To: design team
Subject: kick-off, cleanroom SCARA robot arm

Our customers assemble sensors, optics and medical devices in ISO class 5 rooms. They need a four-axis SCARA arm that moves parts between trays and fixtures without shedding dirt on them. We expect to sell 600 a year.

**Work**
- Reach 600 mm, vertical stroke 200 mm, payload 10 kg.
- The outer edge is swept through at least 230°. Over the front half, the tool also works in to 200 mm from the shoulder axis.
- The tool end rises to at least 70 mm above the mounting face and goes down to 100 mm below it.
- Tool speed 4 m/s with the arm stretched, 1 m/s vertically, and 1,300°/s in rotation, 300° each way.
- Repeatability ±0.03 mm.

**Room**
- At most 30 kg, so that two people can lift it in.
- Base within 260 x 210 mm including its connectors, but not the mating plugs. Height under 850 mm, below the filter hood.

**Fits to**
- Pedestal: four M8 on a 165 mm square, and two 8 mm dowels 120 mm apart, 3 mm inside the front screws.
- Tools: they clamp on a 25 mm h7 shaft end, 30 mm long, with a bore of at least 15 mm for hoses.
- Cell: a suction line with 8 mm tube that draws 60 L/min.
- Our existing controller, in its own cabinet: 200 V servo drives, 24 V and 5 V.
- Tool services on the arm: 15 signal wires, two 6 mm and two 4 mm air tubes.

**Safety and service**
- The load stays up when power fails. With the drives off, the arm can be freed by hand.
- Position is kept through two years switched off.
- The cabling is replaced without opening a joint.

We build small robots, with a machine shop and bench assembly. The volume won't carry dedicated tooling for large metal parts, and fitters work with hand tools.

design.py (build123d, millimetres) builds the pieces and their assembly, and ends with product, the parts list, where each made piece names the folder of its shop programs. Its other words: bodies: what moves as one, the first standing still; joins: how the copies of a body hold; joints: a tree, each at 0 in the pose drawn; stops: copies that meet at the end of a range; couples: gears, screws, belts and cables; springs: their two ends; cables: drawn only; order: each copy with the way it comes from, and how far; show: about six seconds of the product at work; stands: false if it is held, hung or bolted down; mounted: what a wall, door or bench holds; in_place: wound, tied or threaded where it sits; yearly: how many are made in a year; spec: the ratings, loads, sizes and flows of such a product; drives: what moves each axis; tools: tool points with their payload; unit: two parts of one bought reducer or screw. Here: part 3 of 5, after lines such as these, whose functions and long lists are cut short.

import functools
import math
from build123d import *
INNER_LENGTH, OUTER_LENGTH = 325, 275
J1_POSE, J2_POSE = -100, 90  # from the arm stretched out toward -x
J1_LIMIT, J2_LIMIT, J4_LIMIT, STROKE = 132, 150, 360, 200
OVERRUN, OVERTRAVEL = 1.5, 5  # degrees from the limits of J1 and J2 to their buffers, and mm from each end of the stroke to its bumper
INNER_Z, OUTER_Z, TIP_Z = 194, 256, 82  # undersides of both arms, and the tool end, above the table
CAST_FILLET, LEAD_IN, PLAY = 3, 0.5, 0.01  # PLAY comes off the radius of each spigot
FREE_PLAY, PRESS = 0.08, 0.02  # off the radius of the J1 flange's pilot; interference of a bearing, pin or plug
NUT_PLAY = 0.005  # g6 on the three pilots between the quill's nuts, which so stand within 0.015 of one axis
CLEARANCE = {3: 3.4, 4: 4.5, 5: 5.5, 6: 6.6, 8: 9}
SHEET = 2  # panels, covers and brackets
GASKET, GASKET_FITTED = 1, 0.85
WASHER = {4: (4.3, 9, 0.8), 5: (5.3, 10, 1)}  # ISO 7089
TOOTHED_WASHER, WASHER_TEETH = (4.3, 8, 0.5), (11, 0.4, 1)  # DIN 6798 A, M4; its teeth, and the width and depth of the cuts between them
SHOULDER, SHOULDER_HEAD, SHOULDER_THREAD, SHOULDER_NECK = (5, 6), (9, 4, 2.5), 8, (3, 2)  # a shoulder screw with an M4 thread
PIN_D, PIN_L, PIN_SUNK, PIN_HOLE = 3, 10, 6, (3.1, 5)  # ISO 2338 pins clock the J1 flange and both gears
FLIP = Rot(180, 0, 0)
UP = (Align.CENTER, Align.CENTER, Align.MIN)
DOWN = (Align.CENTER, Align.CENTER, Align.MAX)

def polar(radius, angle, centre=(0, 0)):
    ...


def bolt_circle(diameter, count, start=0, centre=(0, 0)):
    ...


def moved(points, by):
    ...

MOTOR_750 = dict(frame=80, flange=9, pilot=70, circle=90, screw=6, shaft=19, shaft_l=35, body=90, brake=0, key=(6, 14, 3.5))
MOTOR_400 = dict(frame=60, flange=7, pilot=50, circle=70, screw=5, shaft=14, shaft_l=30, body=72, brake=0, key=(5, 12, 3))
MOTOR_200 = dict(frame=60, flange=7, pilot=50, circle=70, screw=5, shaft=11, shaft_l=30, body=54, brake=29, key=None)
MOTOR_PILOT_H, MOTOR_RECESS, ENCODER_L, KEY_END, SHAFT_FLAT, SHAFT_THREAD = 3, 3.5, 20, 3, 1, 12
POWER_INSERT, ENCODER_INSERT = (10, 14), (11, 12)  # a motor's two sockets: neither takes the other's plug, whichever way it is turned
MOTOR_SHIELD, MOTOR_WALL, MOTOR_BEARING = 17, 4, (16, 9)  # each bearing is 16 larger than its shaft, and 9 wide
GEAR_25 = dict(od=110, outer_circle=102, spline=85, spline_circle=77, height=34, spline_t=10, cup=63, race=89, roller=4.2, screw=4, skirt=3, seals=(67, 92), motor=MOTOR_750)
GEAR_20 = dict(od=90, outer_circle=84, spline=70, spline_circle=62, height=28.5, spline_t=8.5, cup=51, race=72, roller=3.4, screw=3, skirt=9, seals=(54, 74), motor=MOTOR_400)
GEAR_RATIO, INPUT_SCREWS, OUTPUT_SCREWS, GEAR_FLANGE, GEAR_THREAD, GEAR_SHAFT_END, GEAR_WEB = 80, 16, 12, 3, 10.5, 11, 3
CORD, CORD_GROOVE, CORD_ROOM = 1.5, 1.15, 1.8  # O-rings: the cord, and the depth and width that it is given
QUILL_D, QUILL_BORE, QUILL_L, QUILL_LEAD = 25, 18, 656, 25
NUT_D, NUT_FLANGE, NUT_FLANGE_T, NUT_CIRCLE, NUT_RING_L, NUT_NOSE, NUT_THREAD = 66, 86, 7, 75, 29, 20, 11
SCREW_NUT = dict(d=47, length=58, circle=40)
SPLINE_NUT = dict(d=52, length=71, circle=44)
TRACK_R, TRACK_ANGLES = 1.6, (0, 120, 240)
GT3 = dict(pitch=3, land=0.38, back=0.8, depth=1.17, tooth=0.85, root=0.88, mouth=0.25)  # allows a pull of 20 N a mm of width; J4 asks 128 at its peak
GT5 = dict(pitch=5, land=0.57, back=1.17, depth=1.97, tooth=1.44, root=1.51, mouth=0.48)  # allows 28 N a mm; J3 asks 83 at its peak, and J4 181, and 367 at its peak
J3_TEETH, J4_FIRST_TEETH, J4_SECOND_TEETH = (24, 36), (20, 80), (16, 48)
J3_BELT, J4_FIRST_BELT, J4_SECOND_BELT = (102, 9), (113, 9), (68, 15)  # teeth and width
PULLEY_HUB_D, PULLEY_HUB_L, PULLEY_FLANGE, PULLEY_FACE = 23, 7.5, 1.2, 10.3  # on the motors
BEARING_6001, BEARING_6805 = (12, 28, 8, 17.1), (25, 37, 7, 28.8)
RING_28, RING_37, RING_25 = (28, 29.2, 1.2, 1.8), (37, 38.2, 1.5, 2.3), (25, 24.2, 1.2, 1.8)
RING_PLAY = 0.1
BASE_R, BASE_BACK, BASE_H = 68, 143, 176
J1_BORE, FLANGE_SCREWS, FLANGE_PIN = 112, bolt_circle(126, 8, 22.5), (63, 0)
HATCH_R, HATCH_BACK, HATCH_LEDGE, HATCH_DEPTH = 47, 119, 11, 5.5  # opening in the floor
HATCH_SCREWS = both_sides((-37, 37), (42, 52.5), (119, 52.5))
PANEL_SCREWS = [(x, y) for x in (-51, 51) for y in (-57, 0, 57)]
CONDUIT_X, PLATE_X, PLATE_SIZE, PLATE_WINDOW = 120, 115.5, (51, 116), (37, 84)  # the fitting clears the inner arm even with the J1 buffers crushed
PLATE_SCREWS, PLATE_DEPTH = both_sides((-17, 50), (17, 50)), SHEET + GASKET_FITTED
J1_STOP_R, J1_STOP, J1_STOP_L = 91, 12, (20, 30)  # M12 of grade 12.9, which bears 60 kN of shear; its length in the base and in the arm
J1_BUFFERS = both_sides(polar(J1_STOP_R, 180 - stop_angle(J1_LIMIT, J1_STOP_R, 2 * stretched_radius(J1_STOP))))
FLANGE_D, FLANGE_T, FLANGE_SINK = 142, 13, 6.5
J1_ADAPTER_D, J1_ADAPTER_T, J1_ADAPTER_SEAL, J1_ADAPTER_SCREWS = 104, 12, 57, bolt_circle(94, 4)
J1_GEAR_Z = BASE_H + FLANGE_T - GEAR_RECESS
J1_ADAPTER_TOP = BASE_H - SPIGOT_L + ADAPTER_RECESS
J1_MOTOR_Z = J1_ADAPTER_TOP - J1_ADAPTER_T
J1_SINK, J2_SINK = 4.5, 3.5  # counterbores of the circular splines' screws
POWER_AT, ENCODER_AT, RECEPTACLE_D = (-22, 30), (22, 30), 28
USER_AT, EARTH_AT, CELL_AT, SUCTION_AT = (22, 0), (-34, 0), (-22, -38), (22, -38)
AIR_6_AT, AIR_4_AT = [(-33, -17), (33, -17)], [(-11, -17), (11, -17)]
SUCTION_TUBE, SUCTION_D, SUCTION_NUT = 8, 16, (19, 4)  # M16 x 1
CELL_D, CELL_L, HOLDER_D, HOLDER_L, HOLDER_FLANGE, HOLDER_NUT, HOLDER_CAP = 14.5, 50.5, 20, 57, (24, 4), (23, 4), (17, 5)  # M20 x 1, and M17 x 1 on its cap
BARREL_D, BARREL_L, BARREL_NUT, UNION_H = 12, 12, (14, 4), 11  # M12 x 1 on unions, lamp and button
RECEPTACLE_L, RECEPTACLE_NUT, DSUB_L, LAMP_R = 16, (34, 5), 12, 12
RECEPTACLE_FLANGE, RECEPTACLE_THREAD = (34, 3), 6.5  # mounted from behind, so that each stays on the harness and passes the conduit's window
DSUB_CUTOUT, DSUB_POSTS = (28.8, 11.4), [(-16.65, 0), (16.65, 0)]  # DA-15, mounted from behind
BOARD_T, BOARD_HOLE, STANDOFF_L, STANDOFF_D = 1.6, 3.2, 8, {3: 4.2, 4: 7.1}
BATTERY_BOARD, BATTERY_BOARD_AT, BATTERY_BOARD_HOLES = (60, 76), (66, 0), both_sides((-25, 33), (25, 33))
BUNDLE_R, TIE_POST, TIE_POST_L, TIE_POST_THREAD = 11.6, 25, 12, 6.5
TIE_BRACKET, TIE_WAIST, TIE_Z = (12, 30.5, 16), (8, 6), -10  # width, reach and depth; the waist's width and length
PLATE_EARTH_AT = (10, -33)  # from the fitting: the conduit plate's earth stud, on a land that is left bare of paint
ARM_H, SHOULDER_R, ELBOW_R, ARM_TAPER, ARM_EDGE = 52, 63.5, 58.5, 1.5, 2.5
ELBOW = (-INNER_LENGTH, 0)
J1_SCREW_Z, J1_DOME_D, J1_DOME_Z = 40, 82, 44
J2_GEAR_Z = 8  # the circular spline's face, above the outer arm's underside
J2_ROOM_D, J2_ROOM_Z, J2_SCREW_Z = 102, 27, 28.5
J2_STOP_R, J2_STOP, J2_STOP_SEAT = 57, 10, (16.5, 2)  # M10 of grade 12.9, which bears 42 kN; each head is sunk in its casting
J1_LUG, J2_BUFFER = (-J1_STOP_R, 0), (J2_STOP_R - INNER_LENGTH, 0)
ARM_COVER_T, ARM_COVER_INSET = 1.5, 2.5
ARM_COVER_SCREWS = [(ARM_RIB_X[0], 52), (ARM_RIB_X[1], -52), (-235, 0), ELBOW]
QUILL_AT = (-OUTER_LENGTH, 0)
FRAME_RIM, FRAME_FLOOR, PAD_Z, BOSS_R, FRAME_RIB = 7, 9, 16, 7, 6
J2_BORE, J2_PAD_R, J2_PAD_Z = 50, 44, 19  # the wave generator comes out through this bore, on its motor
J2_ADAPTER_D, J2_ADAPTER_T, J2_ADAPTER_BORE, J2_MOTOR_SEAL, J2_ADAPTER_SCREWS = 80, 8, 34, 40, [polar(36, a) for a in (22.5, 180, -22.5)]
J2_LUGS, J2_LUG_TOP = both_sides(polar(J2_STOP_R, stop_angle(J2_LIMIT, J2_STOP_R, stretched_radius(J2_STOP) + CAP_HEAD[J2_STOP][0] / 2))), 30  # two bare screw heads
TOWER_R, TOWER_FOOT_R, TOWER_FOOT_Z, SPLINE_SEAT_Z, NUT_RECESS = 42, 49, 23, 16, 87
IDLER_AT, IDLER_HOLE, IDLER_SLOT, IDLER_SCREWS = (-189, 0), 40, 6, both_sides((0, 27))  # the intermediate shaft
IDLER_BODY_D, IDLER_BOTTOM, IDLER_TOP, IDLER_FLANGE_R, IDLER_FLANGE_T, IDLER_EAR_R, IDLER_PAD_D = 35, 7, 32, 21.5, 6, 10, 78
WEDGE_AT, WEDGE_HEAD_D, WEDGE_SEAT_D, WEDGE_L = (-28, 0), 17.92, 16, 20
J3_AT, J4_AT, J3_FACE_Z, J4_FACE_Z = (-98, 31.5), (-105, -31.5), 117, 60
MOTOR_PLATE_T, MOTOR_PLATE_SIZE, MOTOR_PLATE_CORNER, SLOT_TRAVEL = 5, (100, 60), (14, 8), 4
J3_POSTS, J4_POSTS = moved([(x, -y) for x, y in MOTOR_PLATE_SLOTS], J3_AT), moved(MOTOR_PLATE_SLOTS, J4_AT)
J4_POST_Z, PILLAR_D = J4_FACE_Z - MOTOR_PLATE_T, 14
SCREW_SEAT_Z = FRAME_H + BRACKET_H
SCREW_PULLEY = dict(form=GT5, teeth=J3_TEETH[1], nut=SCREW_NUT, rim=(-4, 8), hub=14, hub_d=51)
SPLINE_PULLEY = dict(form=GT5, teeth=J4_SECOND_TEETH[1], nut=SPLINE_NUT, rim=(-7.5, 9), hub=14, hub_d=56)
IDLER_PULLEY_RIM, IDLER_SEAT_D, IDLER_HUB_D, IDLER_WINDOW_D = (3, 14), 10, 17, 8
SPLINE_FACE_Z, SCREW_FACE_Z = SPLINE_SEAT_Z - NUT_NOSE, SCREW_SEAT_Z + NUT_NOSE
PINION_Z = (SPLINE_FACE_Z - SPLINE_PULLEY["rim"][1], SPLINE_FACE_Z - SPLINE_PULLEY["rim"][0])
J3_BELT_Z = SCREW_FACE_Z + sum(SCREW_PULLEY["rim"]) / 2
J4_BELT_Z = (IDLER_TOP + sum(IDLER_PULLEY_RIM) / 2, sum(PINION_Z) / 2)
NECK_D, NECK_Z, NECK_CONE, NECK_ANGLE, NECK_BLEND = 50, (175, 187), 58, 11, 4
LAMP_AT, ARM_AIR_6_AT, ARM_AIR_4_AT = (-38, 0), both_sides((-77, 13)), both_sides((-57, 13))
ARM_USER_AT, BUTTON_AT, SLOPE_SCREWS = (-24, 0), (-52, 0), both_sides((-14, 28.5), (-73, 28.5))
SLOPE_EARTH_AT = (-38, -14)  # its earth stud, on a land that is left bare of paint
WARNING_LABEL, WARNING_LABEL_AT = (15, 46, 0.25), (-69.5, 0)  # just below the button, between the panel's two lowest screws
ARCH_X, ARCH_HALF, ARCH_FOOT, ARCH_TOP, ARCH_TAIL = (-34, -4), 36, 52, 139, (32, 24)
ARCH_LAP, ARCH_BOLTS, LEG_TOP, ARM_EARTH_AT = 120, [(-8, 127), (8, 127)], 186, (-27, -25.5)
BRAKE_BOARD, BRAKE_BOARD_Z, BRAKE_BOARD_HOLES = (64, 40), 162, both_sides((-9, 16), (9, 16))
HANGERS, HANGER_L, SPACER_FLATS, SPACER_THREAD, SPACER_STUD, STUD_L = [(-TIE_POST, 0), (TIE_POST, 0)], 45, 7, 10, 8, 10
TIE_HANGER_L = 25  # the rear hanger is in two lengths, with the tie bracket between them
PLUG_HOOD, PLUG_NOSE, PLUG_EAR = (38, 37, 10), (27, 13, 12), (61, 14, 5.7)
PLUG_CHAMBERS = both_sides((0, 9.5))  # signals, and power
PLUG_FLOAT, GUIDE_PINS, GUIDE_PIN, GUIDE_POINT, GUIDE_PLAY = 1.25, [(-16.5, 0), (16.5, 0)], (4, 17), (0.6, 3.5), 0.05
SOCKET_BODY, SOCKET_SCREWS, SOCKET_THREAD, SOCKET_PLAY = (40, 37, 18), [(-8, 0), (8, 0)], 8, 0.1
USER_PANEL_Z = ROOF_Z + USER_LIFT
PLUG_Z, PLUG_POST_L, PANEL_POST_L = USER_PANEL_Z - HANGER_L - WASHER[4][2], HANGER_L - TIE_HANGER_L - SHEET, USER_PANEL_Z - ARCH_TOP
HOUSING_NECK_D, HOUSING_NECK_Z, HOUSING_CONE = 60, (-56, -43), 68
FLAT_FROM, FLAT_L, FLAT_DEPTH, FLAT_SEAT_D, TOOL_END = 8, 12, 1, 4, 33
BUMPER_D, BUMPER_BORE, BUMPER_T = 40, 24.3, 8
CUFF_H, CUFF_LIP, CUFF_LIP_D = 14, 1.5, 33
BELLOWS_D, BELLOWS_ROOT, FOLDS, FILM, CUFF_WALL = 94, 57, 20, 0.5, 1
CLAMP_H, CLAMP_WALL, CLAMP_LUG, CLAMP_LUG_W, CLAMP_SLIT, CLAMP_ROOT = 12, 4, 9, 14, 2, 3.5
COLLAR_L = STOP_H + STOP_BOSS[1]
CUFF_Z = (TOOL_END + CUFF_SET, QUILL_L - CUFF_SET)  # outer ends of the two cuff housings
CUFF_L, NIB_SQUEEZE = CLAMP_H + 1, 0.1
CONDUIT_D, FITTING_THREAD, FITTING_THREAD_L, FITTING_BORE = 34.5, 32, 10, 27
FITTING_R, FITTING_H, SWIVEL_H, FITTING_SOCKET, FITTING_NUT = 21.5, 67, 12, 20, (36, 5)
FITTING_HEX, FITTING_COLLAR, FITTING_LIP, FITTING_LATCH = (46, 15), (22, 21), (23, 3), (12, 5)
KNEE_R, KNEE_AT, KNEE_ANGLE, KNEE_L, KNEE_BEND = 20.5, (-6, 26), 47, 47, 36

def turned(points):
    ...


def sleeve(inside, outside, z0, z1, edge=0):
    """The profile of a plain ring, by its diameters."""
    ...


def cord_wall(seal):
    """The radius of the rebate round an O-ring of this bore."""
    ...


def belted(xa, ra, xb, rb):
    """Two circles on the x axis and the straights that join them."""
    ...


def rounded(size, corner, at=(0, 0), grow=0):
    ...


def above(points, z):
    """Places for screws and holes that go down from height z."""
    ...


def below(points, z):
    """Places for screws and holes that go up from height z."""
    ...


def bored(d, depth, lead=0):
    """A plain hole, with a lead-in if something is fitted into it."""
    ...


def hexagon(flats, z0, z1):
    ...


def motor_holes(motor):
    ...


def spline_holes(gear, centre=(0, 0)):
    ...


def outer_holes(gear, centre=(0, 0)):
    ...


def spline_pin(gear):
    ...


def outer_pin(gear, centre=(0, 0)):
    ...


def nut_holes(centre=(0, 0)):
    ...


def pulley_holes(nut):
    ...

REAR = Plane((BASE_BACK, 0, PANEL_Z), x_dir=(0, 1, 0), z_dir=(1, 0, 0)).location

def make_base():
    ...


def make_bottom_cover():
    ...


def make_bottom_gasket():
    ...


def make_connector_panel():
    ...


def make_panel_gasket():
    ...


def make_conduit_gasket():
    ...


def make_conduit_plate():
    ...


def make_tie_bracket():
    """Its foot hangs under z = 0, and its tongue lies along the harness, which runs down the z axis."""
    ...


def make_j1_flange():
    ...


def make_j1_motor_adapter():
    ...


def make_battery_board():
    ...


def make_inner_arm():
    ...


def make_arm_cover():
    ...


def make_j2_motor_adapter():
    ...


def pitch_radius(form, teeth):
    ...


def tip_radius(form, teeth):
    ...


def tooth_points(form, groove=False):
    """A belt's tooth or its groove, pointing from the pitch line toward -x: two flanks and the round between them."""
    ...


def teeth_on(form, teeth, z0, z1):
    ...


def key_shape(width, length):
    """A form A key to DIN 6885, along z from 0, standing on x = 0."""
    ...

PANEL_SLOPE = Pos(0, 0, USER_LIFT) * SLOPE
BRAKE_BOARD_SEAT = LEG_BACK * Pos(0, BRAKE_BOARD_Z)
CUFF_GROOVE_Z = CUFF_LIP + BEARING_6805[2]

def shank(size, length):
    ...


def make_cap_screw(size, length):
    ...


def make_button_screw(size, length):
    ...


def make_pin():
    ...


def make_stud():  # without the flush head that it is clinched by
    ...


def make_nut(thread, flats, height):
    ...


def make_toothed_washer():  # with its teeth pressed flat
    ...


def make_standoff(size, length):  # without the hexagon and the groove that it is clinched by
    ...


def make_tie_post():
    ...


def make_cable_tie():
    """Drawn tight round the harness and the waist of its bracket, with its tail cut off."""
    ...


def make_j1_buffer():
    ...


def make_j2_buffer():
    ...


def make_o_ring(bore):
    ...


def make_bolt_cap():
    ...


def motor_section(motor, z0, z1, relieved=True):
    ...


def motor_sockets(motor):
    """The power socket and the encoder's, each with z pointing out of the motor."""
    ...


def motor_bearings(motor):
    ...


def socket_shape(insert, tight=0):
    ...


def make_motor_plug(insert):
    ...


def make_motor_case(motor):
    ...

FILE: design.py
def make_motor_stator(motor):
    return turned(sleeve(motor["frame"] / 2 + 1, motor["frame"] - 2 * MOTOR_WALL, MOTOR_SHIELD - motor["body"] - 4, -MOTOR_SHIELD, 1))


def make_motor_bearing(motor):
    return turned(sleeve(motor["shaft"] + 0.06, motor["shaft"] + MOTOR_BEARING[0], 0, MOTOR_BEARING[1], 0.3))


def motor_key_seat(motor):
    width, length, depth = motor["key"]
    return Pos(motor["shaft"] / 2 - depth, 0, motor["shaft_l"] - KEY_END - length)


def make_motor_rotor(motor):
    r, drum, rear = motor["shaft"] / 2, motor["frame"] / 4, -motor["body"] - motor["brake"]
    with BuildPart() as rotor:
        add(turned([(0, rear - 8), (drum, rear - 8), (drum, rear - 7), (r, rear - 7), (r, motor["shaft_l"], LEAD_IN), (0, motor["shaft_l"])]))  # with the code disc
        add(turned(sleeve(0, 2 * drum, MOTOR_SHIELD - motor["body"] - 5.8, 1.8 - MOTOR_SHIELD)))  # magnets
        if motor["brake"]:
            add(turned(sleeve(0, motor["frame"] - 16, -motor["body"] - 8, -motor["body"] - 4)))  # brake disc
            with Locations((r - SHAFT_FLAT, 0, MOTOR_PILOT_H + 1)):
                Box(r, 2 * r, motor["shaft_l"], align=(Align.MIN, Align.CENTER, Align.MIN), mode=Mode.SUBTRACT)
        else:
            with Locations(motor_key_seat(motor)):
                add(key_shape(*motor["key"][:2]), mode=Mode.SUBTRACT)
            with Locations((0, 0, motor["shaft_l"])):
                add(bored(5, SHAFT_THREAD), mode=Mode.SUBTRACT)
    return rotor.part


def make_motor_brake(motor):
    front, rear = -motor["body"], -motor["body"] - motor["brake"]
    with BuildPart() as brake:
        add(motor_section(motor, rear, front))
        add(turned(sleeve(0, motor["frame"] - 14, front - 8.2, front)), mode=Mode.SUBTRACT)
        add(turned(sleeve(0, motor["shaft"] + 2, rear, front)), mode=Mode.SUBTRACT)
        with Locations(motor_sockets(motor)[0]):
            add(socket_shape(POWER_INSERT))
    return brake.part


def make_motor_encoder(motor):
    front = -motor["body"] - motor["brake"]
    with BuildPart() as encoder:
        add(motor_section(motor, front - ENCODER_L, front))
        add(turned(sleeve(0, motor["frame"] - 14, front - ENCODER_L / 2, front)), mode=Mode.SUBTRACT)
        with Locations(motor_sockets(motor)[1]):
            add(socket_shape(ENCODER_INSERT))
    return encoder.part


# ================================================================ strain wave units: the circular spline's face at z = 0
def roller_track(gear, grow):
    r, z, half = gear["race"] / 2, gear["height"] - GEAR_FLANGE - 1.8 * gear["roller"], gear["roller"] / math.sqrt(2) + grow
    return turned([(r - half, z), (r, z - half), (r + half, z), (r, z + half)])


def cord_groove(bore, z0):
    return turned(sleeve(bore - 0.4, 2 * cord_wall(bore), z0, z0 + CORD_GROOVE))


def gear_o_rings(gear):
    return Pos(0, 0, CORD_GROOVE / 2), Pos(0, 0, gear["height"] - CORD_GROOVE / 2)


def gear_pins(gear):
    return Pos(*spline_pin(gear), PIN_SUNK - PIN_L), Pos(*outer_pin(gear), gear["height"] - PIN_SUNK)


def make_circular_spline(gear):
    with BuildPart() as spline:
        add(turned([(gear["cup"] / 2 + 0.1, 0), (gear["spline"] / 2 - PLAY, 0, 0.3), (gear["spline"] / 2 - PLAY, gear["spline_t"]), (gear["cup"] / 2 + 0.1, gear["spline_t"])]))
        add(cord_groove(gear["seals"][0], 0), mode=Mode.SUBTRACT)
        with Locations(*above(spline_holes(gear), gear["spline_t"])):
            add(bored(CLEARANCE[gear["screw"]], gear["spline_t"]), mode=Mode.SUBTRACT)
        with Locations(*below([spline_pin(gear)], 0)):
            add(bored(PIN_D - PRESS, PIN_SUNK), mode=Mode.SUBTRACT)
    return spline.part


def make_gear_inner_ring(gear):
    with BuildPart() as ring:
        add(turned(sleeve(gear["cup"] + 3, gear["race"] - 1, gear["spline_t"], gear["height"] - GEAR_FLANGE - 1)))
        add(roller_track(gear, 0.05), mode=Mode.SUBTRACT)
        with Locations(*below(spline_holes(gear), gear["spline_t"])):
            add(bored(gear["screw"], GEAR_THREAD), mode=Mode.SUBTRACT)
    return ring.part


def make_gear_rollers(gear):
    return roller_track(gear, 0)


def make_gear_seal(gear):
    return turned(sleeve(gear["race"] - 1, gear["race"] + 5, gear["spline_t"] + 1.5, gear["spline_t"] + 4.5))


def make_gear_outer_ring(gear):
    top = gear["height"] - GEAR_FLANGE
    with BuildPart() as ring:
        add(turned(sleeve(gear["race"] + 1, gear["od"] - 2 * PLAY, gear["skirt"], top, 0.3)))
        add([roller_track(gear, 0), make_gear_seal(gear)], mode=Mode.SUBTRACT)
        with Locations(*above(outer_holes(gear), top)):
            add(bored(gear["screw"], GEAR_THREAD), mode=Mode.SUBTRACT)
        with Locations((*outer_pin(gear), top)):
            add(bored(PIN_D - PRESS, PIN_SUNK - GEAR_FLANGE), mode=Mode.SUBTRACT)
    return ring.part


def make_flexspline(gear):  # round and without its teeth
    r, top, rim = gear["cup"] / 2, gear["height"], gear["race"] / 2 - 1
    with BuildPart() as hat:
        add(turned([(r - 0.7, 1), (r, 1), (r, top - GEAR_FLANGE + 0.6), (rim, top - GEAR_FLANGE + 0.6), (rim, top - GEAR_FLANGE), (gear["od"] / 2 - PLAY, top - GEAR_FLANGE), (gear["od"] / 2 - PLAY, top, 0.3),
                    (rim, top), (rim, top - GEAR_FLANGE + 1.3), (r - 0.7, top - GEAR_FLANGE + 1.3)]))
        add(cord_groove(gear["seals"][1], top - CORD_GROOVE), mode=Mode.SUBTRACT)
        with Locations(*above(outer_holes(gear), top)):
            add(bored(CLEARANCE[gear["screw"]], GEAR_FLANGE), mode=Mode.SUBTRACT)
        with Locations((*outer_pin(gear), top)):
            add(bored(PIN_HOLE[0], GEAR_FLANGE), mode=Mode.SUBTRACT)
    return hat.part


def make_wave_generator(gear):  # hub, Oldham coupling and cam are one here; the coupling takes up the 0.03 that three pilots leave
    motor, rim = gear["motor"], gear["cup"] / 2 - 0.8
    r, (width, length, depth) = motor["shaft"] / 2, motor["key"]
    hub, start, top = r + 7, GEAR_SHAFT_END - KEY_END - length - 1, GEAR_SHAFT_END + GEAR_WEB
    with BuildPart() as plug:
        add(turned([(r, start, LEAD_IN), (hub, start, LEAD_IN), (hub, 3), (rim - 5, 3), (rim - 5, 1), (rim, 1), (rim, gear["spline_t"]), (rim - 5, gear["spline_t"]), (rim - 5, 7), (hub, 7), (hub, top, LEAD_IN),
                    (CLEARANCE[5] / 2, top), (CLEARANCE[5] / 2, GEAR_SHAFT_END), (r, GEAR_SHAFT_END)]))
        with Locations((0, 0, start)):
            Box(r - depth + width + 0.3, width, GEAR_SHAFT_END - start, align=(Align.MIN, Align.CENTER, Align.MIN), mode=Mode.SUBTRACT)
    return plug.part


# ================================================================ ball screw spline
STOP_REACH = OVERTRAVEL + BUMPER_T + COLLAR_L  # from a pulley's hub to the ring that backs its stop collar
STOP_RINGS = [OUTER_Z - TIP_Z + z for z in (SPLINE_FACE_Z - SPLINE_PULLEY["hub"] - STOP_REACH, SCREW_FACE_Z + SCREW_PULLEY["hub"] + STROKE + STOP_REACH)]
QUILL_RINGS = (CUFF_Z[0] + CUFF_GROOVE_Z, CUFF_Z[1] - CUFF_GROOVE_Z - RING_25[2] - RING_PLAY, STOP_RINGS[0] - RING_25[2] - RING_PLAY, STOP_RINGS[1])
BALL_ROWS, BALL_D = (-16, 1), 4


def make_quill():  # the screw's helical track is left out
    with BuildPart() as quill:
        add(turned(sleeve(QUILL_BORE, QUILL_D, 0, QUILL_L, 0.8)))
        with Locations((-QUILL_D / 2, 0, FLAT_FROM)):  # the flat that clocks the tool
            Box(FLAT_DEPTH, QUILL_D, FLAT_L, align=(Align.MIN, Align.CENTER, Align.MIN), mode=Mode.SUBTRACT)
        with Locations(Pos(FLAT_DEPTH - QUILL_D / 2, 0, FLAT_FROM + FLAT_L / 2) * Rot(0, -90, 0)):  # the seat of the tool's set screw
            Cone(0, FLAT_SEAT_D / 2, FLAT_SEAT_D / 2, align=DOWN, mode=Mode.SUBTRACT)
        with Locations(*[polar(QUILL_D / 2, a) for a in TRACK_ANGLES]):  # they run out at both ends, so that the quill can enter the spline nut
            Cylinder(TRACK_R, QUILL_L, align=UP, mode=Mode.SUBTRACT)
        for z in QUILL_RINGS:
            add(turned(sleeve(RING_25[1], QUILL_D + 1, z, z + RING_25[2] + RING_PLAY)), mode=Mode.SUBTRACT)
    return quill.part


def make_ball_row(nut, play=0):
    with BuildPart() as row:
        Torus(nut["d"] / 2 + 0.5, BALL_D / 2 + play)
    return row.part


def make_nut_ring(nut):
    """The outer ring of a nut's support bearing, which seats at z = 0."""
    back = NUT_FLANGE_T - NUT_RING_L
    with BuildPart() as ring:
        add(turned([(nut["d"] / 2 + 1, back), (NUT_D / 2 - NUT_PLAY, back, LEAD_IN), (NUT_D / 2 - NUT_PLAY, 0), (NUT_FLANGE / 2, 0), (NUT_FLANGE / 2, NUT_FLANGE_T, LEAD_IN), (nut["d"] / 2 + 1, NUT_FLANGE_T)]))
        with Locations(*[(0, 0, z) for z in BALL_ROWS]):
            add(make_ball_row(nut), mode=Mode.SUBTRACT)
        with Locations(*above(nut_holes(), NUT_FLANGE_T)):
            add(bored(CLEARANCE[5], NUT_FLANGE_T), mode=Mode.SUBTRACT)
    return ring.part


def ball_nut(nut, tracks):
    back = NUT_NOSE - nut["length"]
    with BuildPart() as body:
        add(turned(sleeve(QUILL_D + 0.1, nut["d"] - 2 * PLAY, back, NUT_NOSE, LEAD_IN)))
        with Locations(*[(0, 0, z) for z in BALL_ROWS]):
            add(make_ball_row(nut, 0.05), mode=Mode.SUBTRACT)
        with Locations(*above(pulley_holes(nut), NUT_NOSE)):
            add(bored(4, NUT_THREAD), mode=Mode.SUBTRACT)
        for angle in tracks:  # the rows of balls that run in the straight tracks
            with Locations((*polar(QUILL_D / 2, angle), back + 5)):
                Cylinder(TRACK_R - 0.03, nut["length"] - 10, align=UP)
    return body.part


def make_screw_nut():
    return ball_nut(SCREW_NUT, ())


def make_spline_nut():
    return ball_nut(SPLINE_NUT, TRACK_ANGLES)

# ================================================================ belts and motor pulleys
SET_SCREW_Z = PULLEY_FACE / 2 + PULLEY_FLANGE + PULLEY_HUB_L / 2
SET_SCREWS = [Rot(0, 0, turn) * Pos(MOTOR_200["shaft"] / 2 - flat + 6, 0, SET_SCREW_Z) * Rot(0, 90, 0) for turn, flat in ((0, SHAFT_FLAT), (90, 0))]


def make_motor_pulley(form, teeth):
    """Its teeth are centred on z = 0, and its hub is on top."""
    bore, tip, face = MOTOR_200["shaft"] / 2, tip_radius(form, teeth), PULLEY_FACE / 2
    rim, edge, top = max(tip + 2, PULLEY_HUB_D / 2 + 0.5), face + PULLEY_FLANGE, face + PULLEY_FLANGE + PULLEY_HUB_L
    with BuildPart() as pulley:
        add(turned([(bore, -edge, LEAD_IN), (rim, -edge), (rim, edge), (PULLEY_HUB_D / 2, edge), (PULLEY_HUB_D / 2, top), (bore, top, LEAD_IN)]))
        add(Cylinder(rim + 1, PULLEY_FACE, mode=Mode.PRIVATE) - teeth_on(form, teeth, -face, face), mode=Mode.SUBTRACT)
        with Locations(*SET_SCREWS):
            Cylinder(2, 14, mode=Mode.SUBTRACT)
    return pulley.part


class Belt:
    """A belt from a wheel whose turn is given to a second wheel, whose turn follows from the teeth."""

    def __init__(self, form, first, second, wheels, size, turn):
        self.form, self.first, (self.teeth, self.width), self.span = form, first, size, math.dist(first, second)
        self.way = math.degrees(math.atan2(second[1] - first[1], second[0] - first[0]))
        self.radii = [pitch_radius(form, n) for n in wheels]
        self.phase = (turn - self.way - 180) * wheels[0] / 360 % 1
        self.turn = self.way + (self.phase - self.teeth / 2) % 1 * 360 / wheels[1]

    def place(self, z):
        return Pos(*self.first, z) * Rot(0, 0, self.way)

    def point(self, along, out):
        """The point so many pitches along the loop from its far end on the first wheel, and so far outside the pitch line."""
        (ra, rb), along = self.radii, (along + self.teeth / 2) % self.teeth - self.teeth / 2
        wrap = math.pi / 2 + math.asin((ra - rb) / self.span)
        run = self.span * math.sin(wrap)
        s = abs(along) * 2 * (ra * wrap + run + rb * (math.pi - wrap)) / self.teeth
        if s < ra * wrap + run:
            angle, straight = min(s / ra, wrap), max(s - ra * wrap, 0)
            x, y = straight * math.sin(wrap) - (ra + out) * math.cos(angle), straight * math.cos(wrap) + (ra + out) * math.sin(angle)
        else:
            angle = wrap + (s - ra * wrap - run) / rb
            x, y = self.span - (rb + out) * math.cos(angle), (rb + out) * math.sin(angle)
        return x, -y if along > 0 else y


def make_belt(belt):
    form, teeth = belt.form, []
    for k in range(belt.teeth):
        here, out = [Vector(belt.point(belt.phase + k + 0.5, by)) for by in (0, 1)]
        teeth.append([here + (out - here) * x + (out - here).cross(Vector(0, 0, -1)) * y for x, y in tooth_points(form)])
    edges = []
    for (a, b, c, d, e), following in zip(teeth, teeth[1:] + teeth[:1]):
        edges += [Edge.make_line(a, b), Edge.make_three_point_arc(b, c, d), Edge.make_line(d, e), Edge.make_line(e, following[0])]
    with BuildPart() as loop:
        with BuildSketch():
            add(belted(0, belt.radii[0] + form["back"], belt.span, belt.radii[1] + form["back"]))
            add(Face(Wire(edges)), mode=Mode.SUBTRACT)
        extrude(amount=belt.width / 2, both=True)
    return loop.part


# ================================================================ bellows
def make_bellows(length):
    pitch, root, crest = length / FOLDS, BELLOWS_ROOT / 2 - 1.5, BELLOWS_D / 2
    wall = FILM * math.hypot(crest - root, pitch / 2) / (pitch / 2)
    inside = [(crest - wall if k % 2 else root, k * pitch / 2) for k in range(2 * FOLDS + 1)]
    ends = [(NECK_D / 2, length), (NECK_D / 2, length - FILM / 2), (root, length - FILM / 2)], [(root, FILM / 2), (NECK_D / 2, FILM / 2), (NECK_D / 2, 0)]
    return turned([*[(r + wall, z) for r, z in inside], *ends[0], *inside[-2:0:-1], *ends[1]])


def make_bellows_cuff(seat):
    return turned(sleeve(seat, seat + 2 * CUFF_WALL, 0, CUFF_L))


# ================================================================ conduit fittings: the panel's face at z = 0
KNEE = Pos(KNEE_AT[0], 0, KNEE_AT[1]) * Rot(0, 90 - KNEE_ANGLE, 0)
KNEE_CORNER = KNEE_AT[1] - KNEE_AT[0] * math.tan(math.radians(KNEE_ANGLE))
SWIVEL_D, SWIVEL_BEAD = 31, (0.6, 3, 6)


def conduit_mouth(length):
    """The end of a fitting that takes the tube: a sleeve with a lip and two latch windows."""
    with BuildPart() as mouth:
        add(turned([(FITTING_BORE / 2, length - FITTING_SOCKET - 5), (FITTING_R, length - FITTING_SOCKET - 5), (FITTING_R, length - FITTING_LIP[1]), (FITTING_LIP[0], length - FITTING_LIP[1]), (FITTING_LIP[0], length, LEAD_IN),
                    (CONDUIT_D / 2 + 0.25, length, 1), (CONDUIT_D / 2 + 0.25, length - FITTING_SOCKET), (FITTING_BORE / 2, length - FITTING_SOCKET)]))
        with Locations(*[(0, side * FITTING_R, length - FITTING_SOCKET / 2 - 2) for side in (1, -1)]):
            Box(FITTING_LATCH[0], 6, FITTING_LATCH[1], mode=Mode.SUBTRACT)
    return mouth.part


def fitting_thread():
    return [(FITTING_BORE / 2, -FITTING_THREAD_L, 1), (FITTING_THREAD / 2, -FITTING_THREAD_L, 1), (FITTING_THREAD / 2, 0)]


def swivel_spigot(top, play):
    r, (bead, z0, z1) = SWIVEL_D / 2 + play, SWIVEL_BEAD
    return [(r, top), (r, z1 + play), (r + bead, z1 + play), (r + bead, z0 - play), (r, z0 - play), (r, 1 - play), (FITTING_BORE / 2, 1 - play)]


def make_straight_fitting_base():
    (flats, height), (collar, top) = FITTING_HEX, FITTING_COLLAR
    with BuildPart() as base:
        add(turned([*fitting_thread(), (collar - 0.2, 0), (collar - 0.2, top, 1), *swivel_spigot(top, 0.1)]))
        add(make_nut(2 * FITTING_R, flats, height))
    return base.part


def make_straight_fitting_sleeve():
    step, mouth = FITTING_COLLAR[1] + 0.1, FITTING_H - FITTING_SOCKET - 5
    with BuildPart() as socket:
        add(turned([(FITTING_BORE / 2, mouth), (FITTING_R - 1, mouth), (FITTING_R - 1, step), *swivel_spigot(step, 0)]))
        add(conduit_mouth(FITTING_H))
    return socket.part


def make_elbow_fitting_base():
    return turned([*fitting_thread(), (FITTING_R, 0), (FITTING_R, SWIVEL_H, 1), *swivel_spigot(SWIVEL_H, 0.1)])


def make_elbow_fitting_knee():
    """It leans toward +x."""
    mouth = (KNEE * Pos(0, 0, KNEE_L)).position
    with BuildPart() as elbow:
        with Locations(KNEE):
            Sphere(KNEE_R, rotation=(0, 0, 90))
            Cylinder(KNEE_R - 0.2, KNEE_L - FITTING_SOCKET - 5, align=UP)
            add(conduit_mouth(KNEE_L))
        Cylinder(KNEE_R - 2, KNEE_CORNER, align=UP)
        split(bisect_by=Plane.XY.offset(SWIVEL_H + 0.1), keep=Keep.TOP)
        add(turned([(0, SWIVEL_H + 1), (SWIVEL_D / 2, SWIVEL_H + 1), *swivel_spigot(SWIVEL_H, 0)[1:-1], (0, 1)]))
        with BuildLine(Plane.XZ) as way:
            FilletPolyline((0, 0), (0, KNEE_CORNER), (mouth.X, mouth.Z), radius=KNEE_BEND)
        with BuildSketch():
            Circle(FITTING_BORE / 2 + 0.1)
        sweep(path=way.line, mode=Mode.SUBTRACT)
    return elbow.part


# ================================================================ panel parts: the panel's face at z = 0
def barrel(d=BARREL_D):
    return [(d / 2, -BARREL_L, LEAD_IN), (d / 2, 0)]


@functools.cache
def make_air_union(tube, d=BARREL_D, nut=BARREL_NUT):
    with BuildPart() as union:
        add(turned([(tube / 2, -BARREL_L), *barrel(d), (d / 2, UNION_H - 3, LEAD_IN), (tube / 2 + 1, UNION_H - 3), (tube / 2 + 1, UNION_H - 1.5), (tube / 2 + 3, UNION_H - 1.5), (tube / 2 + 3, UNION_H, LEAD_IN), (tube / 2, UNION_H)]))
        add(make_nut(d - 1, *nut))
    return union.part


def make_lamp():
    with BuildPart() as lamp:
        Sphere(LAMP_R, arc_size1=0, align=UP)
        add(turned([(0, -BARREL_L), *barrel(), (0, 0)]))
    return lamp.part


def make_release_button():
    return turned([(0, -BARREL_L - 4), (5, -BARREL_L - 4), (5, -BARREL_L), *barrel(), (7, 0), (7, 1.5, 0.7), (4.7, 1.5), (4.7, 1), (4.5, 1), (4.5, 1.8), (0, 1.8)])


def make_warning_label():
    with BuildPart() as label:
        extrude(rounded(WARNING_LABEL[:2], 2), amount=WARNING_LABEL[2])
    return label.part


def make_receptacle(pins):
    r, flange, back = RECEPTACLE_D / 2, RECEPTACLE_FLANGE[0] / 2, -SHEET - RECEPTACLE_FLANGE[1]
    with BuildPart() as receptacle:
        add(turned([(0, -RECEPTACLE_L), (r, -RECEPTACLE_L, 1), (r, back), (flange, back, LEAD_IN), (flange, -SHEET), (r, -SHEET), (r, RECEPTACLE_THREAD, LEAD_IN), (13, RECEPTACLE_THREAD), (13, 17, 1), (11, 17), (11, 5), (0, 5)]))
        with Locations((0, 11, 5)):
            Box(2.5, 3, 11, align=UP)  # the key
        with Locations(*above(bolt_circle(15, pins - pins // 3) + bolt_circle(7.5, pins // 3), 5)):
            Cylinder(0.6, 8, align=UP)
    return receptacle.part


@functools.cache
def make_dsub():
    length, width = DSUB_CUTOUT
    with BuildPart() as dsub:
        extrude(rounded((39.2, 12.5), 1).moved(Pos(0, 0, -SHEET)), amount=-5)
        with Locations(*above(DSUB_POSTS, -SHEET)):
            add(bored(3, 5), mode=Mode.SUBTRACT)
        extrude(rounded((length - 2, width - 1), 2).moved(Pos(0, 0, -SHEET)), amount=SHEET - DSUB_L)
        with BuildSketch(Plane.XY.offset(-SHEET)) as shell:
            Trapezoid(length - 3, width - 3.5, 80)
            fillet(shell.vertices(), 2.4)
        extrude(amount=SHEET + 5)
        with Locations(*[((k - 7) * 1.37, 1.42 if k % 2 else -1.42, 5) for k in range(15)]):
            add(bored(1.1, 4), mode=Mode.SUBTRACT)
    return dsub.part


@functools.cache
def make_jack_post():
    with BuildPart() as post:
        add(hexagon(4.75, 0, 5))
        add(turned([*shank(3, 6), (0, 0)]))
        with Locations((0, 0, 5)):
            add(bored(2.8, 4), mode=Mode.SUBTRACT)
    return post.part


TERMINAL_T, TERMINAL_L, TERMINAL_D = 0.8, 17, 4.3


@functools.cache
def make_ring_terminal():
    with BuildPart() as terminal:
        with BuildSketch():
            Circle(4)
            Rectangle(9, 3, align=(Align.MIN, Align.CENTER))
            Circle(4.3 / 2, mode=Mode.SUBTRACT)
        extrude(amount=TERMINAL_T)
        with BuildSketch(Plane.YZ.offset(7)):
            with Locations((0, TERMINAL_D / 2 + 0.1)):
                Circle(TERMINAL_D / 2)
        extrude(amount=TERMINAL_L - 7)
    return terminal.part


CAP_END = HOLDER_FLANGE[1] - HOLDER_CAP[1]
CELL_SEAT = Pos(0, 0, CAP_END - CELL_L)


def make_cell():
    return turned([(0, 0), (CELL_D / 2, 0, LEAD_IN), (CELL_D / 2, CELL_L - 1.3, LEAD_IN), (2.5, CELL_L - 1.3), (2.5, CELL_L), (0, CELL_L)])


def make_cell_holder():  # its spring contact is left out
    (flange, rim), mouth, floor = HOLDER_FLANGE, HOLDER_CAP[0] / 2, CAP_END - CELL_L
    return turned([(0, -HOLDER_L), (HOLDER_D / 2 - 1, -HOLDER_L, 1), (HOLDER_D / 2 - 1, -BARREL_L), *barrel(HOLDER_D), (flange / 2, 0), (flange / 2, rim, LEAD_IN), (mouth, rim),
                   (mouth, CAP_END - 1), (CELL_D / 2 + 0.25, CAP_END - 1), (CELL_D / 2 + 0.25, floor), (0, floor)])


def make_cell_holder_cap():
    (flange, rim), plug = HOLDER_FLANGE, HOLDER_CAP[0] / 2
    with BuildPart() as cap:
        add(turned([(0, CAP_END), (plug, CAP_END, LEAD_IN), (plug, rim), (flange / 2 - 1, rim), (flange / 2 - 1, rim + 5, 1), (0, rim + 5)]))
        with Locations((0, 0, rim + 5)):  # the slot for a coin
            Box(flange / 1.5, 2, 2, align=DOWN, mode=Mode.SUBTRACT)
    return cap.part


def plug_noses(grow=0):
    """Two cut corners on each key them."""
    with BuildSketch() as plan:
        with Locations(*PLUG_CHAMBERS):
            Rectangle(PLUG_NOSE[0] + 2 * grow, PLUG_NOSE[1] + 2 * grow)
        chamfer(plan.vertices().group_by(Axis.X)[0], 3)
    return plan.sketch


def make_harness_plug():
    """It hangs from z = 0; its ears are thinner than the screws' shoulders are long, so that it stays free when these are tight."""
    (d, length), (tip, point) = GUIDE_PIN, GUIDE_POINT
    with BuildPart() as plug:
        extrude(rounded(PLUG_HOOD[:2], 2), amount=-PLUG_HOOD[2])
        extrude(rounded(PLUG_EAR[:2], 4), amount=-PLUG_EAR[2])
        extrude(plug_noses(), amount=-PLUG_HOOD[2] - PLUG_NOSE[2])
        chamfer(plug.edges().group_by(Axis.Z)[0], LEAD_IN)
        with Locations(*above(GUIDE_PINS, -PLUG_HOOD[2])):
            add(turned([(0, 0), (d / 2, 0), (d / 2, point - length), (tip / 2, -length), (0, -length)]))
        with Locations(*HANGERS):
            add(bored(SHOULDER[0] + 2 * PLUG_FLOAT, PLUG_EAR[2]), mode=Mode.SUBTRACT)
    return plug.part


def make_harness_socket():
    with BuildPart() as socket:
        extrude(rounded(SOCKET_BODY[:2], 2), amount=SOCKET_BODY[2])
        extrude(plug_noses(SOCKET_PLAY).moved(Pos(0, 0, SOCKET_BODY[2])), amount=-PLUG_NOSE[2], mode=Mode.SUBTRACT)
        chamfer([edge for mouth in socket.faces().sort_by(Axis.Z)[-1].inner_wires() for edge in mouth.edges()], LEAD_IN)
        with Locations(*above(GUIDE_PINS, SOCKET_BODY[2])):
            add(bored(GUIDE_PIN[0] + 2 * GUIDE_PLAY, SOCKET_BODY[2], LEAD_IN), mode=Mode.SUBTRACT)
        with Locations(*below(SOCKET_SCREWS, 0)):
            add(bored(4, SOCKET_THREAD), mode=Mode.SUBTRACT)
    return socket.part


# ================================================================ where everything stands
INNER = Pos(0, 0, INNER_Z) * Rot(0, 0, J1_POSE)
OUTER = INNER * Pos(*ELBOW, OUTER_Z - INNER_Z) * Rot(0, 0, J2_POSE)
NOSE = OUTER * Pos(*QUILL_AT)
QUILL = NOSE * Pos(0, 0, TIP_Z - OUTER_Z)

J1_GEAR, J1_MOTOR = Pos(0, 0, J1_GEAR_Z), Pos(0, 0, J1_MOTOR_Z)
J1_OUTPUT = J1_GEAR * Rot(0, 0, J1_POSE)
J2_GEAR, J2_MOTOR = OUTER * Pos(0, 0, J2_GEAR_Z) * FLIP, OUTER * Pos(0, 0, J2_PAD_Z + J2_ADAPTER_T) * FLIP
J2_OUTPUT = J2_GEAR * Rot(0, 0, J2_POSE)
SPLINE_RING, SCREW_RING = NOSE * Pos(0, 0, SPLINE_SEAT_Z) * FLIP, NOSE * Pos(0, 0, SCREW_SEAT_Z)
SPLINE_WHEEL, SCREW_WHEEL = SPLINE_RING * Pos(0, 0, NUT_NOSE), SCREW_RING * Pos(0, 0, NUT_NOSE)

LIFT_BELT = Belt(GT5, QUILL_AT, J3_AT, J3_TEETH[::-1], J3_BELT, 0)
LAST_BELT = Belt(GT5, QUILL_AT, IDLER_AT, J4_SECOND_TEETH[::-1], J4_SECOND_BELT, 0)
FIRST_BELT = Belt(GT3, IDLER_AT, J4_AT, J4_FIRST_TEETH[::-1], J4_FIRST_BELT, LAST_BELT.turn)
IDLER = OUTER * Pos(*IDLER_AT)
IDLER_SHAFT = IDLER * Rot(0, 0, LAST_BELT.turn)
QUILL_MOTORS = [OUTER * Pos(*J3_AT, J3_FACE_Z) * Rot(0, 0, -90), OUTER * Pos(*J4_AT, J4_FACE_Z) * FLIP]
QUILL_ROTORS = [OUTER * Pos(*J3_AT, J3_FACE_Z) * Rot(0, 0, LIFT_BELT.turn), OUTER * Pos(*J4_AT, J4_FACE_Z) * Rot(0, 0, FIRST_BELT.turn) * FLIP]
MOTOR_PULLEYS = [OUTER * Pos(*J3_AT, J3_BELT_Z) * Rot(0, 0, LIFT_BELT.turn), OUTER * Pos(*J4_AT, J4_BELT_Z[0]) * Rot(0, 0, FIRST_BELT.turn)]
MOTOR_PLATES = [OUTER * Pos(*J3_AT, J3_FACE_Z + MOTOR_PLATE_T) * FLIP, OUTER * Pos(*J4_AT, J4_POST_Z)]
PLUGS = [motor * at for motor, size in zip([J1_MOTOR, J2_MOTOR, *QUILL_MOTORS], (MOTOR_750, MOTOR_400, MOTOR_200, MOTOR_200)) for at in motor_sockets(size)]
SLOT_WASHERS = [OUTER * at for at in above(J3_POSTS, J3_FACE_Z + MOTOR_PLATE_T) + above(J4_POSTS, J4_FACE_Z) + above(moved(IDLER_SCREWS, IDLER_AT), PAD_Z + IDLER_FLANGE_T)]
END_WASHERS = [IDLER_SHAFT * Pos(0, 0, PINION_Z[0]) * FLIP, IDLER_SHAFT * Pos(0, 0, IDLER_TOP + IDLER_PULLEY_RIM[1])]
IDLER_BEARINGS = [IDLER * Pos(0, 0, z) for z in (IDLER_BOTTOM, IDLER_TOP - BEARING_6001[2])]
WEDGE = IDLER * Pos(*WEDGE_AT, PAD_Z + IDLER_FLANGE_T + (WEDGE_HEAD_D - WEDGE_SEAT_D) / 2)
J1_STOPS = [*above(J1_BUFFERS, BASE_H), INNER * Pos(*J1_LUG) * FLIP]
J2_STOPS = [INNER * Pos(*J2_BUFFER, ARM_H), *[OUTER * at for at in below(J2_LUGS, 0)]]
GEAR_PINS = [ring * at for gear, rings in ((GEAR_25, (J1_GEAR, J1_OUTPUT)), (GEAR_20, (J2_GEAR, J2_OUTPUT))) for ring, at in zip(rings, gear_pins(gear))]

BUMPERS = [SPLINE_WHEEL * Pos(0, 0, SPLINE_PULLEY["hub"] + OVERTRAVEL), SCREW_WHEEL * Pos(0, 0, SCREW_PULLEY["hub"] + STROKE + OVERTRAVEL)]
COLLARS = [*[at * Pos(0, 0, BUMPER_T) for at in BUMPERS], QUILL * Pos(0, 0, TOOL_END), QUILL * Pos(0, 0, QUILL_L) * FLIP]
CUFF_HOUSINGS = [QUILL * Pos(0, 0, CUFF_Z[0]), QUILL * Pos(0, 0, CUFF_Z[1]) * FLIP]
QUILL_RING_SEATS = [at * Pos(0, 0, CUFF_GROOVE_Z) for at in CUFF_HOUSINGS] + [at * Pos(0, 0, COLLAR_L) for at in COLLARS[:2]]
LOWER_CUFFS = [QUILL * Pos(0, 0, CUFF_Z[0] + CUFF_H - CUFF_L), NOSE * Pos(0, 0, HOUSING_NECK_Z[0] - 1)]
UPPER_CUFFS = [NOSE * Pos(0, 0, NECK_Z[0]), QUILL * Pos(0, 0, CUFF_Z[1] - CUFF_H)]
FOLDS_FROM = [cuffs[0] * Pos(0, 0, CUFF_L) for cuffs in (LOWER_CUFFS, UPPER_CUFFS)]
FOLDS_L = [cuffs[1].position.Z - start.position.Z for cuffs, start in zip((LOWER_CUFFS, UPPER_CUFFS), FOLDS_FROM)]
CLAMPS = [LOWER_CUFFS[0], UPPER_CUFFS[0], UPPER_CUFFS[1] * Pos(0, 0, CUFF_L - CLAMP_H)]
HOUSING_CLAMP = LOWER_CUFFS[1] * Pos(0, 0, CUFF_L - CLAMP_H)

FLOOR = Pos(0, 0, HATCH_DEPTH - GASKET_FITTED - SHEET)
BOARD_SEAT, BRAKE_SEAT = FLOOR * Pos(*BATTERY_BOARD_AT, STANDOFF_L), OUTER * BRAKE_BOARD_SEAT * Pos(0, 0, STANDOFF_L)
BOARD_POSTS = [seat * at for seat, holes in ((BOARD_SEAT, BATTERY_BOARD_HOLES), (BRAKE_SEAT, BRAKE_BOARD_HOLES)) for at in above(holes, 0)]
PANEL = REAR * Pos(0, 0, GASKET_FITTED + SHEET)
TOP_PANEL, SLOPE_PANEL = OUTER * Pos(0, 0, USER_PANEL_Z + SHEET), OUTER * PANEL_SLOPE * Pos(0, 0, SHEET)
UNIONS_6 = [PANEL * Pos(*at) for at in AIR_6_AT] + [TOP_PANEL * Pos(*at) for at in ARM_AIR_6_AT]
UNIONS_4 = [PANEL * Pos(*at) for at in AIR_4_AT] + [TOP_PANEL * Pos(*at) for at in ARM_AIR_4_AT]
SUCTION, HOLDER, LAMP, BUTTON = PANEL * Pos(*SUCTION_AT), PANEL * Pos(*CELL_AT), TOP_PANEL * Pos(*LAMP_AT), SLOPE_PANEL * Pos(*BUTTON_AT)
SHELF, HARNESS_PLUG = OUTER * Pos(0, 0, ARCH_TOP), OUTER * Pos(0, 0, PLUG_Z)
RECEPTACLES = [PANEL * Pos(*at) for at in (POWER_AT, ENCODER_AT)]
DSUBS = [PANEL * Pos(*USER_AT), SLOPE_PANEL * Pos(*ARM_USER_AT) * Rot(0, 0, 90)]
BEHIND = Pos(0, 0, -SHEET) * FLIP
# Earth points: a screw in each bare panel, and a clinched stud in each painted one
EARTHS = [PANEL * Pos(*EARTH_AT), SHELF * Pos(*ARM_EARTH_AT, -SHEET) * FLIP, Pos(CONDUIT_X, 0, BASE_H) * Pos(*PLATE_EARTH_AT) * Rot(0, 0, 180), SLOPE_PANEL * Pos(*SLOPE_EARTH_AT) * Rot(0, 0, 90)]
EARTH_TERMINALS = [at * BEHIND * Pos(0, 0, TOOTHED_WASHER[2]) for at in EARTHS]


def conduit_way(j1):
    """Where the conduit's arch points, seen from above, with J1 at this angle."""
    x, y = polar(-INNER_LENGTH, j1)
    return math.degrees(math.atan2(y, x - CONDUIT_X))


BASE_FITTING = Pos(CONDUIT_X, 0, BASE_H)
BASE_SWIVEL = BASE_FITTING * Rot(0, 0, conduit_way(J1_POSE))
ARM_SWIVEL = Pos(TOP_PANEL.position) * Rot(0, 0, conduit_way(J1_POSE) + 180)
TIES = [BASE_FITTING * Pos(0, 0, -TIE_POST_L) * Rot(0, 0, 90), OUTER * Pos(0, 0, USER_PANEL_Z - TIE_HANGER_L - SHEET) * FLIP]
HANGER_ENDS = [HARNESS_PLUG * at for at in below(HANGERS, WASHER[4][2])]
MOTOR_SEAL = Pos(0, 0, MOTOR_PILOT_H + CORD_GROOVE / 2)

if __name__ == "__main__":
    assembly = Compound(children=[
        # Base
        make_base(),  # Base-1
        Pos(0, 0, HATCH_DEPTH - GASKET) * make_bottom_gasket(),  # Bottom gasket-1
        FLOOR * make_bottom_cover(),  # Bottom cover-1
        *[FLOOR * at * make_button_screw(4, 10) for at in below(HATCH_SCREWS, 0)],  # Bottom cover screw
        *[at * Pos(0, 0, -STANDOFF_L) * make_standoff(3, STANDOFF_L) for at in BOARD_POSTS],  # Board standoff
        BOARD_SEAT * make_battery_board(),  # Battery board-1
        *[at * Pos(0, 0, BOARD_T) * make_button_screw(3, 6) for at in BOARD_POSTS],  # Board screw
        REAR * make_panel_gasket(),  # Panel gasket-1
        PANEL * Pos(0, 0, -SHEET) * make_connector_panel(),  # Connector panel-1
        *[PANEL * at * make_button_screw(4, 10) for at in above(PANEL_SCREWS, 0)],  # Connector panel screw
        RECEPTACLES[0] * make_receptacle(19),  # Power receptacle-1
        RECEPTACLES[1] * make_receptacle(17),  # Encoder receptacle-1
        *[at * make_nut(RECEPTACLE_D, *RECEPTACLE_NUT) for at in RECEPTACLES],  # Receptacle nut
        *[at * make_air_union(6) for at in UNIONS_6],  # Large air union
        *[at * make_air_union(4) for at in UNIONS_4],  # Small air union
        SUCTION * make_air_union(SUCTION_TUBE, SUCTION_D, SUCTION_NUT),  # Suction union-1
        SUCTION * BEHIND * make_nut(SUCTION_D, *SUCTION_NUT),  # Suction nut-1
        HOLDER * make_cell_holder(),  # Cell holder-1
        HOLDER * BEHIND * make_nut(HOLDER_D, *HOLDER_NUT),  # Cell holder nut-1
        HOLDER * CELL_SEAT * make_cell(),  # Encoder cell-1
        HOLDER * make_cell_holder_cap(),  # Cell holder cap-1
        *[at * BEHIND * make_nut(BARREL_D, *BARREL_NUT) for at in (*UNIONS_6[:2], *UNIONS_4[:2], *UNIONS_6[2:], *UNIONS_4[2:], LAMP, BUTTON)],  # Panel nut
        *[at * make_dsub() for at in DSUBS],  # User socket
        *[dsub * at * make_jack_post() for dsub in DSUBS for at in above(DSUB_POSTS, 0)],  # Jack post
        *[at * make_cap_screw(4, 8) for at in EARTHS[:2]],  # Earth screw
        *[at * FLIP * make_stud() for at in EARTHS[2:]],  # Earth stud
        *[at * BEHIND * make_toothed_washer() for at in EARTHS],  # Earth washer
        *[at * make_ring_terminal() for at in EARTH_TERMINALS],  # Earth terminal
        *[at * Pos(0, 0, TERMINAL_T) * make_nut(4, 7, 3.2) for at in EARTH_TERMINALS],  # Earth nut
        Pos(PLATE_X, 0, BASE_H - PLATE_DEPTH) * make_conduit_gasket(),  # Conduit gasket-1
        Pos(PLATE_X, 0, BASE_H - SHEET) * make_conduit_plate(),  # Conduit plate-1
        *[at * make_button_screw(4, 10) for at in above(moved(PLATE_SCREWS, (PLATE_X, 0)), BASE_H)],  # Conduit plate screw
        BASE_FITTING * make_straight_fitting_base(),  # Straight fitting base-1
        BASE_SWIVEL * make_straight_fitting_sleeve(),  # Straight fitting sleeve-1
        TOP_PANEL * make_elbow_fitting_base(),  # Elbow fitting base-1
        ARM_SWIVEL * make_elbow_fitting_knee(),  # Elbow fitting knee-1
        *[at * BEHIND * make_nut(FITTING_THREAD, *FITTING_NUT) for at in (BASE_FITTING, TOP_PANEL)],  # Fitting nut
        BASE_FITTING * Pos(0, TIE_POST) * FLIP * make_tie_post(),  # Tie post-1
        *[at * make_tie_bracket() for at in TIES],  # Tie bracket
        TIES[0] * Pos(TIE_POST, 0) * BEHIND * make_button_screw(4, 6),  # Tie bracket screw-1
        *[at * Pos(0, 0, TIE_Z) * make_cable_tie() for at in TIES],  # Cable tie
        *[at * make_j1_buffer() for at in J1_STOPS],  # J1 buffer
        *[at * make_cap_screw(J1_STOP, J1_STOP_L[0]) for at in J1_STOPS[:2]],  # J1 buffer screw
        # J1
        Pos(*FLANGE_PIN, BASE_H - PIN_SUNK) * make_pin(),  # Flange pin-1
        *[at * make_pin() for at in GEAR_PINS],  # Gear pin
        Pos(0, 0, BASE_H) * make_j1_flange(),  # J1 flange-1
        *[at * make_cap_screw(6, 16) for at in above(FLANGE_SCREWS, BASE_H + FLANGE_T - FLANGE_SINK)],  # J1 flange screw
        J1_GEAR * make_circular_spline(GEAR_25),  # J1 circular spline-1
        J1_GEAR * make_gear_inner_ring(GEAR_25),  # J1 inner ring-1
        J1_OUTPUT * make_gear_rollers(GEAR_25),  # J1 crossed rollers-1
        J1_OUTPUT * make_gear_seal(GEAR_25),  # J1 lip seal-1
        J1_OUTPUT * make_gear_outer_ring(GEAR_25),  # J1 outer ring-1
        J1_OUTPUT * make_flexspline(GEAR_25),  # J1 flexspline-1
        J1_GEAR * make_wave_generator(GEAR_25),  # J1 wave generator-1
        J1_GEAR * gear_o_rings(GEAR_25)[0] * make_o_ring(GEAR_25["seals"][0]),  # J1 input O-ring-1
        J1_GEAR * gear_o_rings(GEAR_25)[1] * make_o_ring(GEAR_25["seals"][1]),  # J1 output O-ring-1
        *[at * make_cap_screw(4, 25) for at in below(spline_holes(GEAR_25), J1_ADAPTER_TOP + J1_SINK)],  # J1 input screw
        J1_MOTOR * make_j1_motor_adapter(),  # J1 motor adapter-1
        *[at * make_o_ring(J1_ADAPTER_SEAL) for at in (Pos(0, 0, J1_ADAPTER_TOP - CORD_GROOVE / 2), J1_MOTOR * MOTOR_SEAL)],  # J1 adapter O-ring
        *[at * make_cap_screw(5, 20) for at in below(J1_ADAPTER_SCREWS, J1_MOTOR_Z)],  # J1 adapter screw
        J1_MOTOR * make_motor_case(MOTOR_750),  # J1 motor case-1
        J1_MOTOR * make_motor_stator(MOTOR_750),  # J1 motor stator-1
        J1_MOTOR * make_motor_rotor(MOTOR_750),  # J1 motor rotor-1
        *[J1_MOTOR * at * make_motor_bearing(MOTOR_750) for at in motor_bearings(MOTOR_750)],  # J1 motor bearing
        J1_MOTOR * make_motor_encoder(MOTOR_750),  # J1 motor encoder-1

        J1_MOTOR * motor_key_seat(MOTOR_750) * key_shape(*MOTOR_750["key"][:2]),  # J1 key-1
        *[J1_MOTOR * at * make_cap_screw(6, 20) for at in below(motor_holes(MOTOR_750), -MOTOR_750["flange"])],  # J1 motor screw
        *[gear * Pos(0, 0, GEAR_SHAFT_END + GEAR_WEB) * make_cap_screw(5, 12) for gear in (J1_GEAR, J2_GEAR)],  # Wave generator screw
        *[at * make_motor_plug(POWER_INSERT) for at in PLUGS[::2]],  # Motor plug
        *[at * make_motor_plug(ENCODER_INSERT) for at in PLUGS[1::2]],  # Encoder plug
        # Inner arm
        INNER * make_inner_arm(),  # Inner arm-1
        *[INNER * at * make_cap_screw(4, 25) for at in above(outer_holes(GEAR_25), J1_SCREW_Z)],  # J1 output screw
        *[INNER * at * make_bolt_cap() for at in above(outer_holes(GEAR_25), ARM_H)],  # Bolt cap
        INNER * Pos(0, 0, -ARM_COVER_T) * make_arm_cover(),  # Arm cover-1
        *[INNER * at * make_button_screw(4, 8) for at in below(ARM_COVER_SCREWS, -ARM_COVER_T)],  # Arm cover screw
        J1_STOPS[2] * make_cap_screw(J1_STOP, J1_STOP_L[1]),  # J1 stop screw-1
        J2_STOPS[0] * make_j2_buffer(),  # J2 buffer-1
        J2_STOPS[0] * Pos(0, 0, -J2_STOP_SEAT[1]) * make_cap_screw(J2_STOP, 16),  # J2 buffer screw-1
        # J2
        J2_GEAR * make_circular_spline(GEAR_20),  # J2 circular spline-1
        J2_GEAR * make_gear_inner_ring(GEAR_20),  # J2 inner ring-1
        J2_OUTPUT * make_gear_rollers(GEAR_20),  # J2 crossed rollers-1
        J2_OUTPUT * make_gear_seal(GEAR_20),  # J2 lip seal-1
        J2_OUTPUT * make_gear_outer_ring(GEAR_20),  # J2 outer ring-1
        J2_OUTPUT * make_flexspline(GEAR_20),  # J2 flexspline-1
        J2_GEAR * make_wave_generator(GEAR_20),  # J2 wave generator-1
        J2_GEAR * gear_o_rings(GEAR_20)[0] * make_o_ring(GEAR_20["seals"][0]),  # J2 input O-ring-1
        J2_GEAR * gear_o_rings(GEAR_20)[1] * make_o_ring(GEAR_20["seals"][1]),  # J2 output O-ring-1
        *[INNER * at * make_cap_screw(3, 25) for at in below(outer_holes(GEAR_20, ELBOW), J2_SCREW_Z)],  # J2 output screw
        *[OUTER * at * make_cap_screw(3, 25) for at in above(spline_holes(GEAR_20), J2_PAD_Z - J2_SINK)],  # J2 input screw
        OUTER * Pos(0, 0, J2_PAD_Z) * make_j2_motor_adapter(),  # J2 motor adapter-1
        OUTER * Pos(0, 0, J2_PAD_Z - CORD_GROOVE / 2) * make_o_ring(J2_BORE),  # J2 adapter O-ring-1
        *[OUTER * at * make_cap_screw(3, 12) for at in above(J2_ADAPTER_SCREWS, J2_PAD_Z + J2_ADAPTER_T)],  # J2 adapter screw
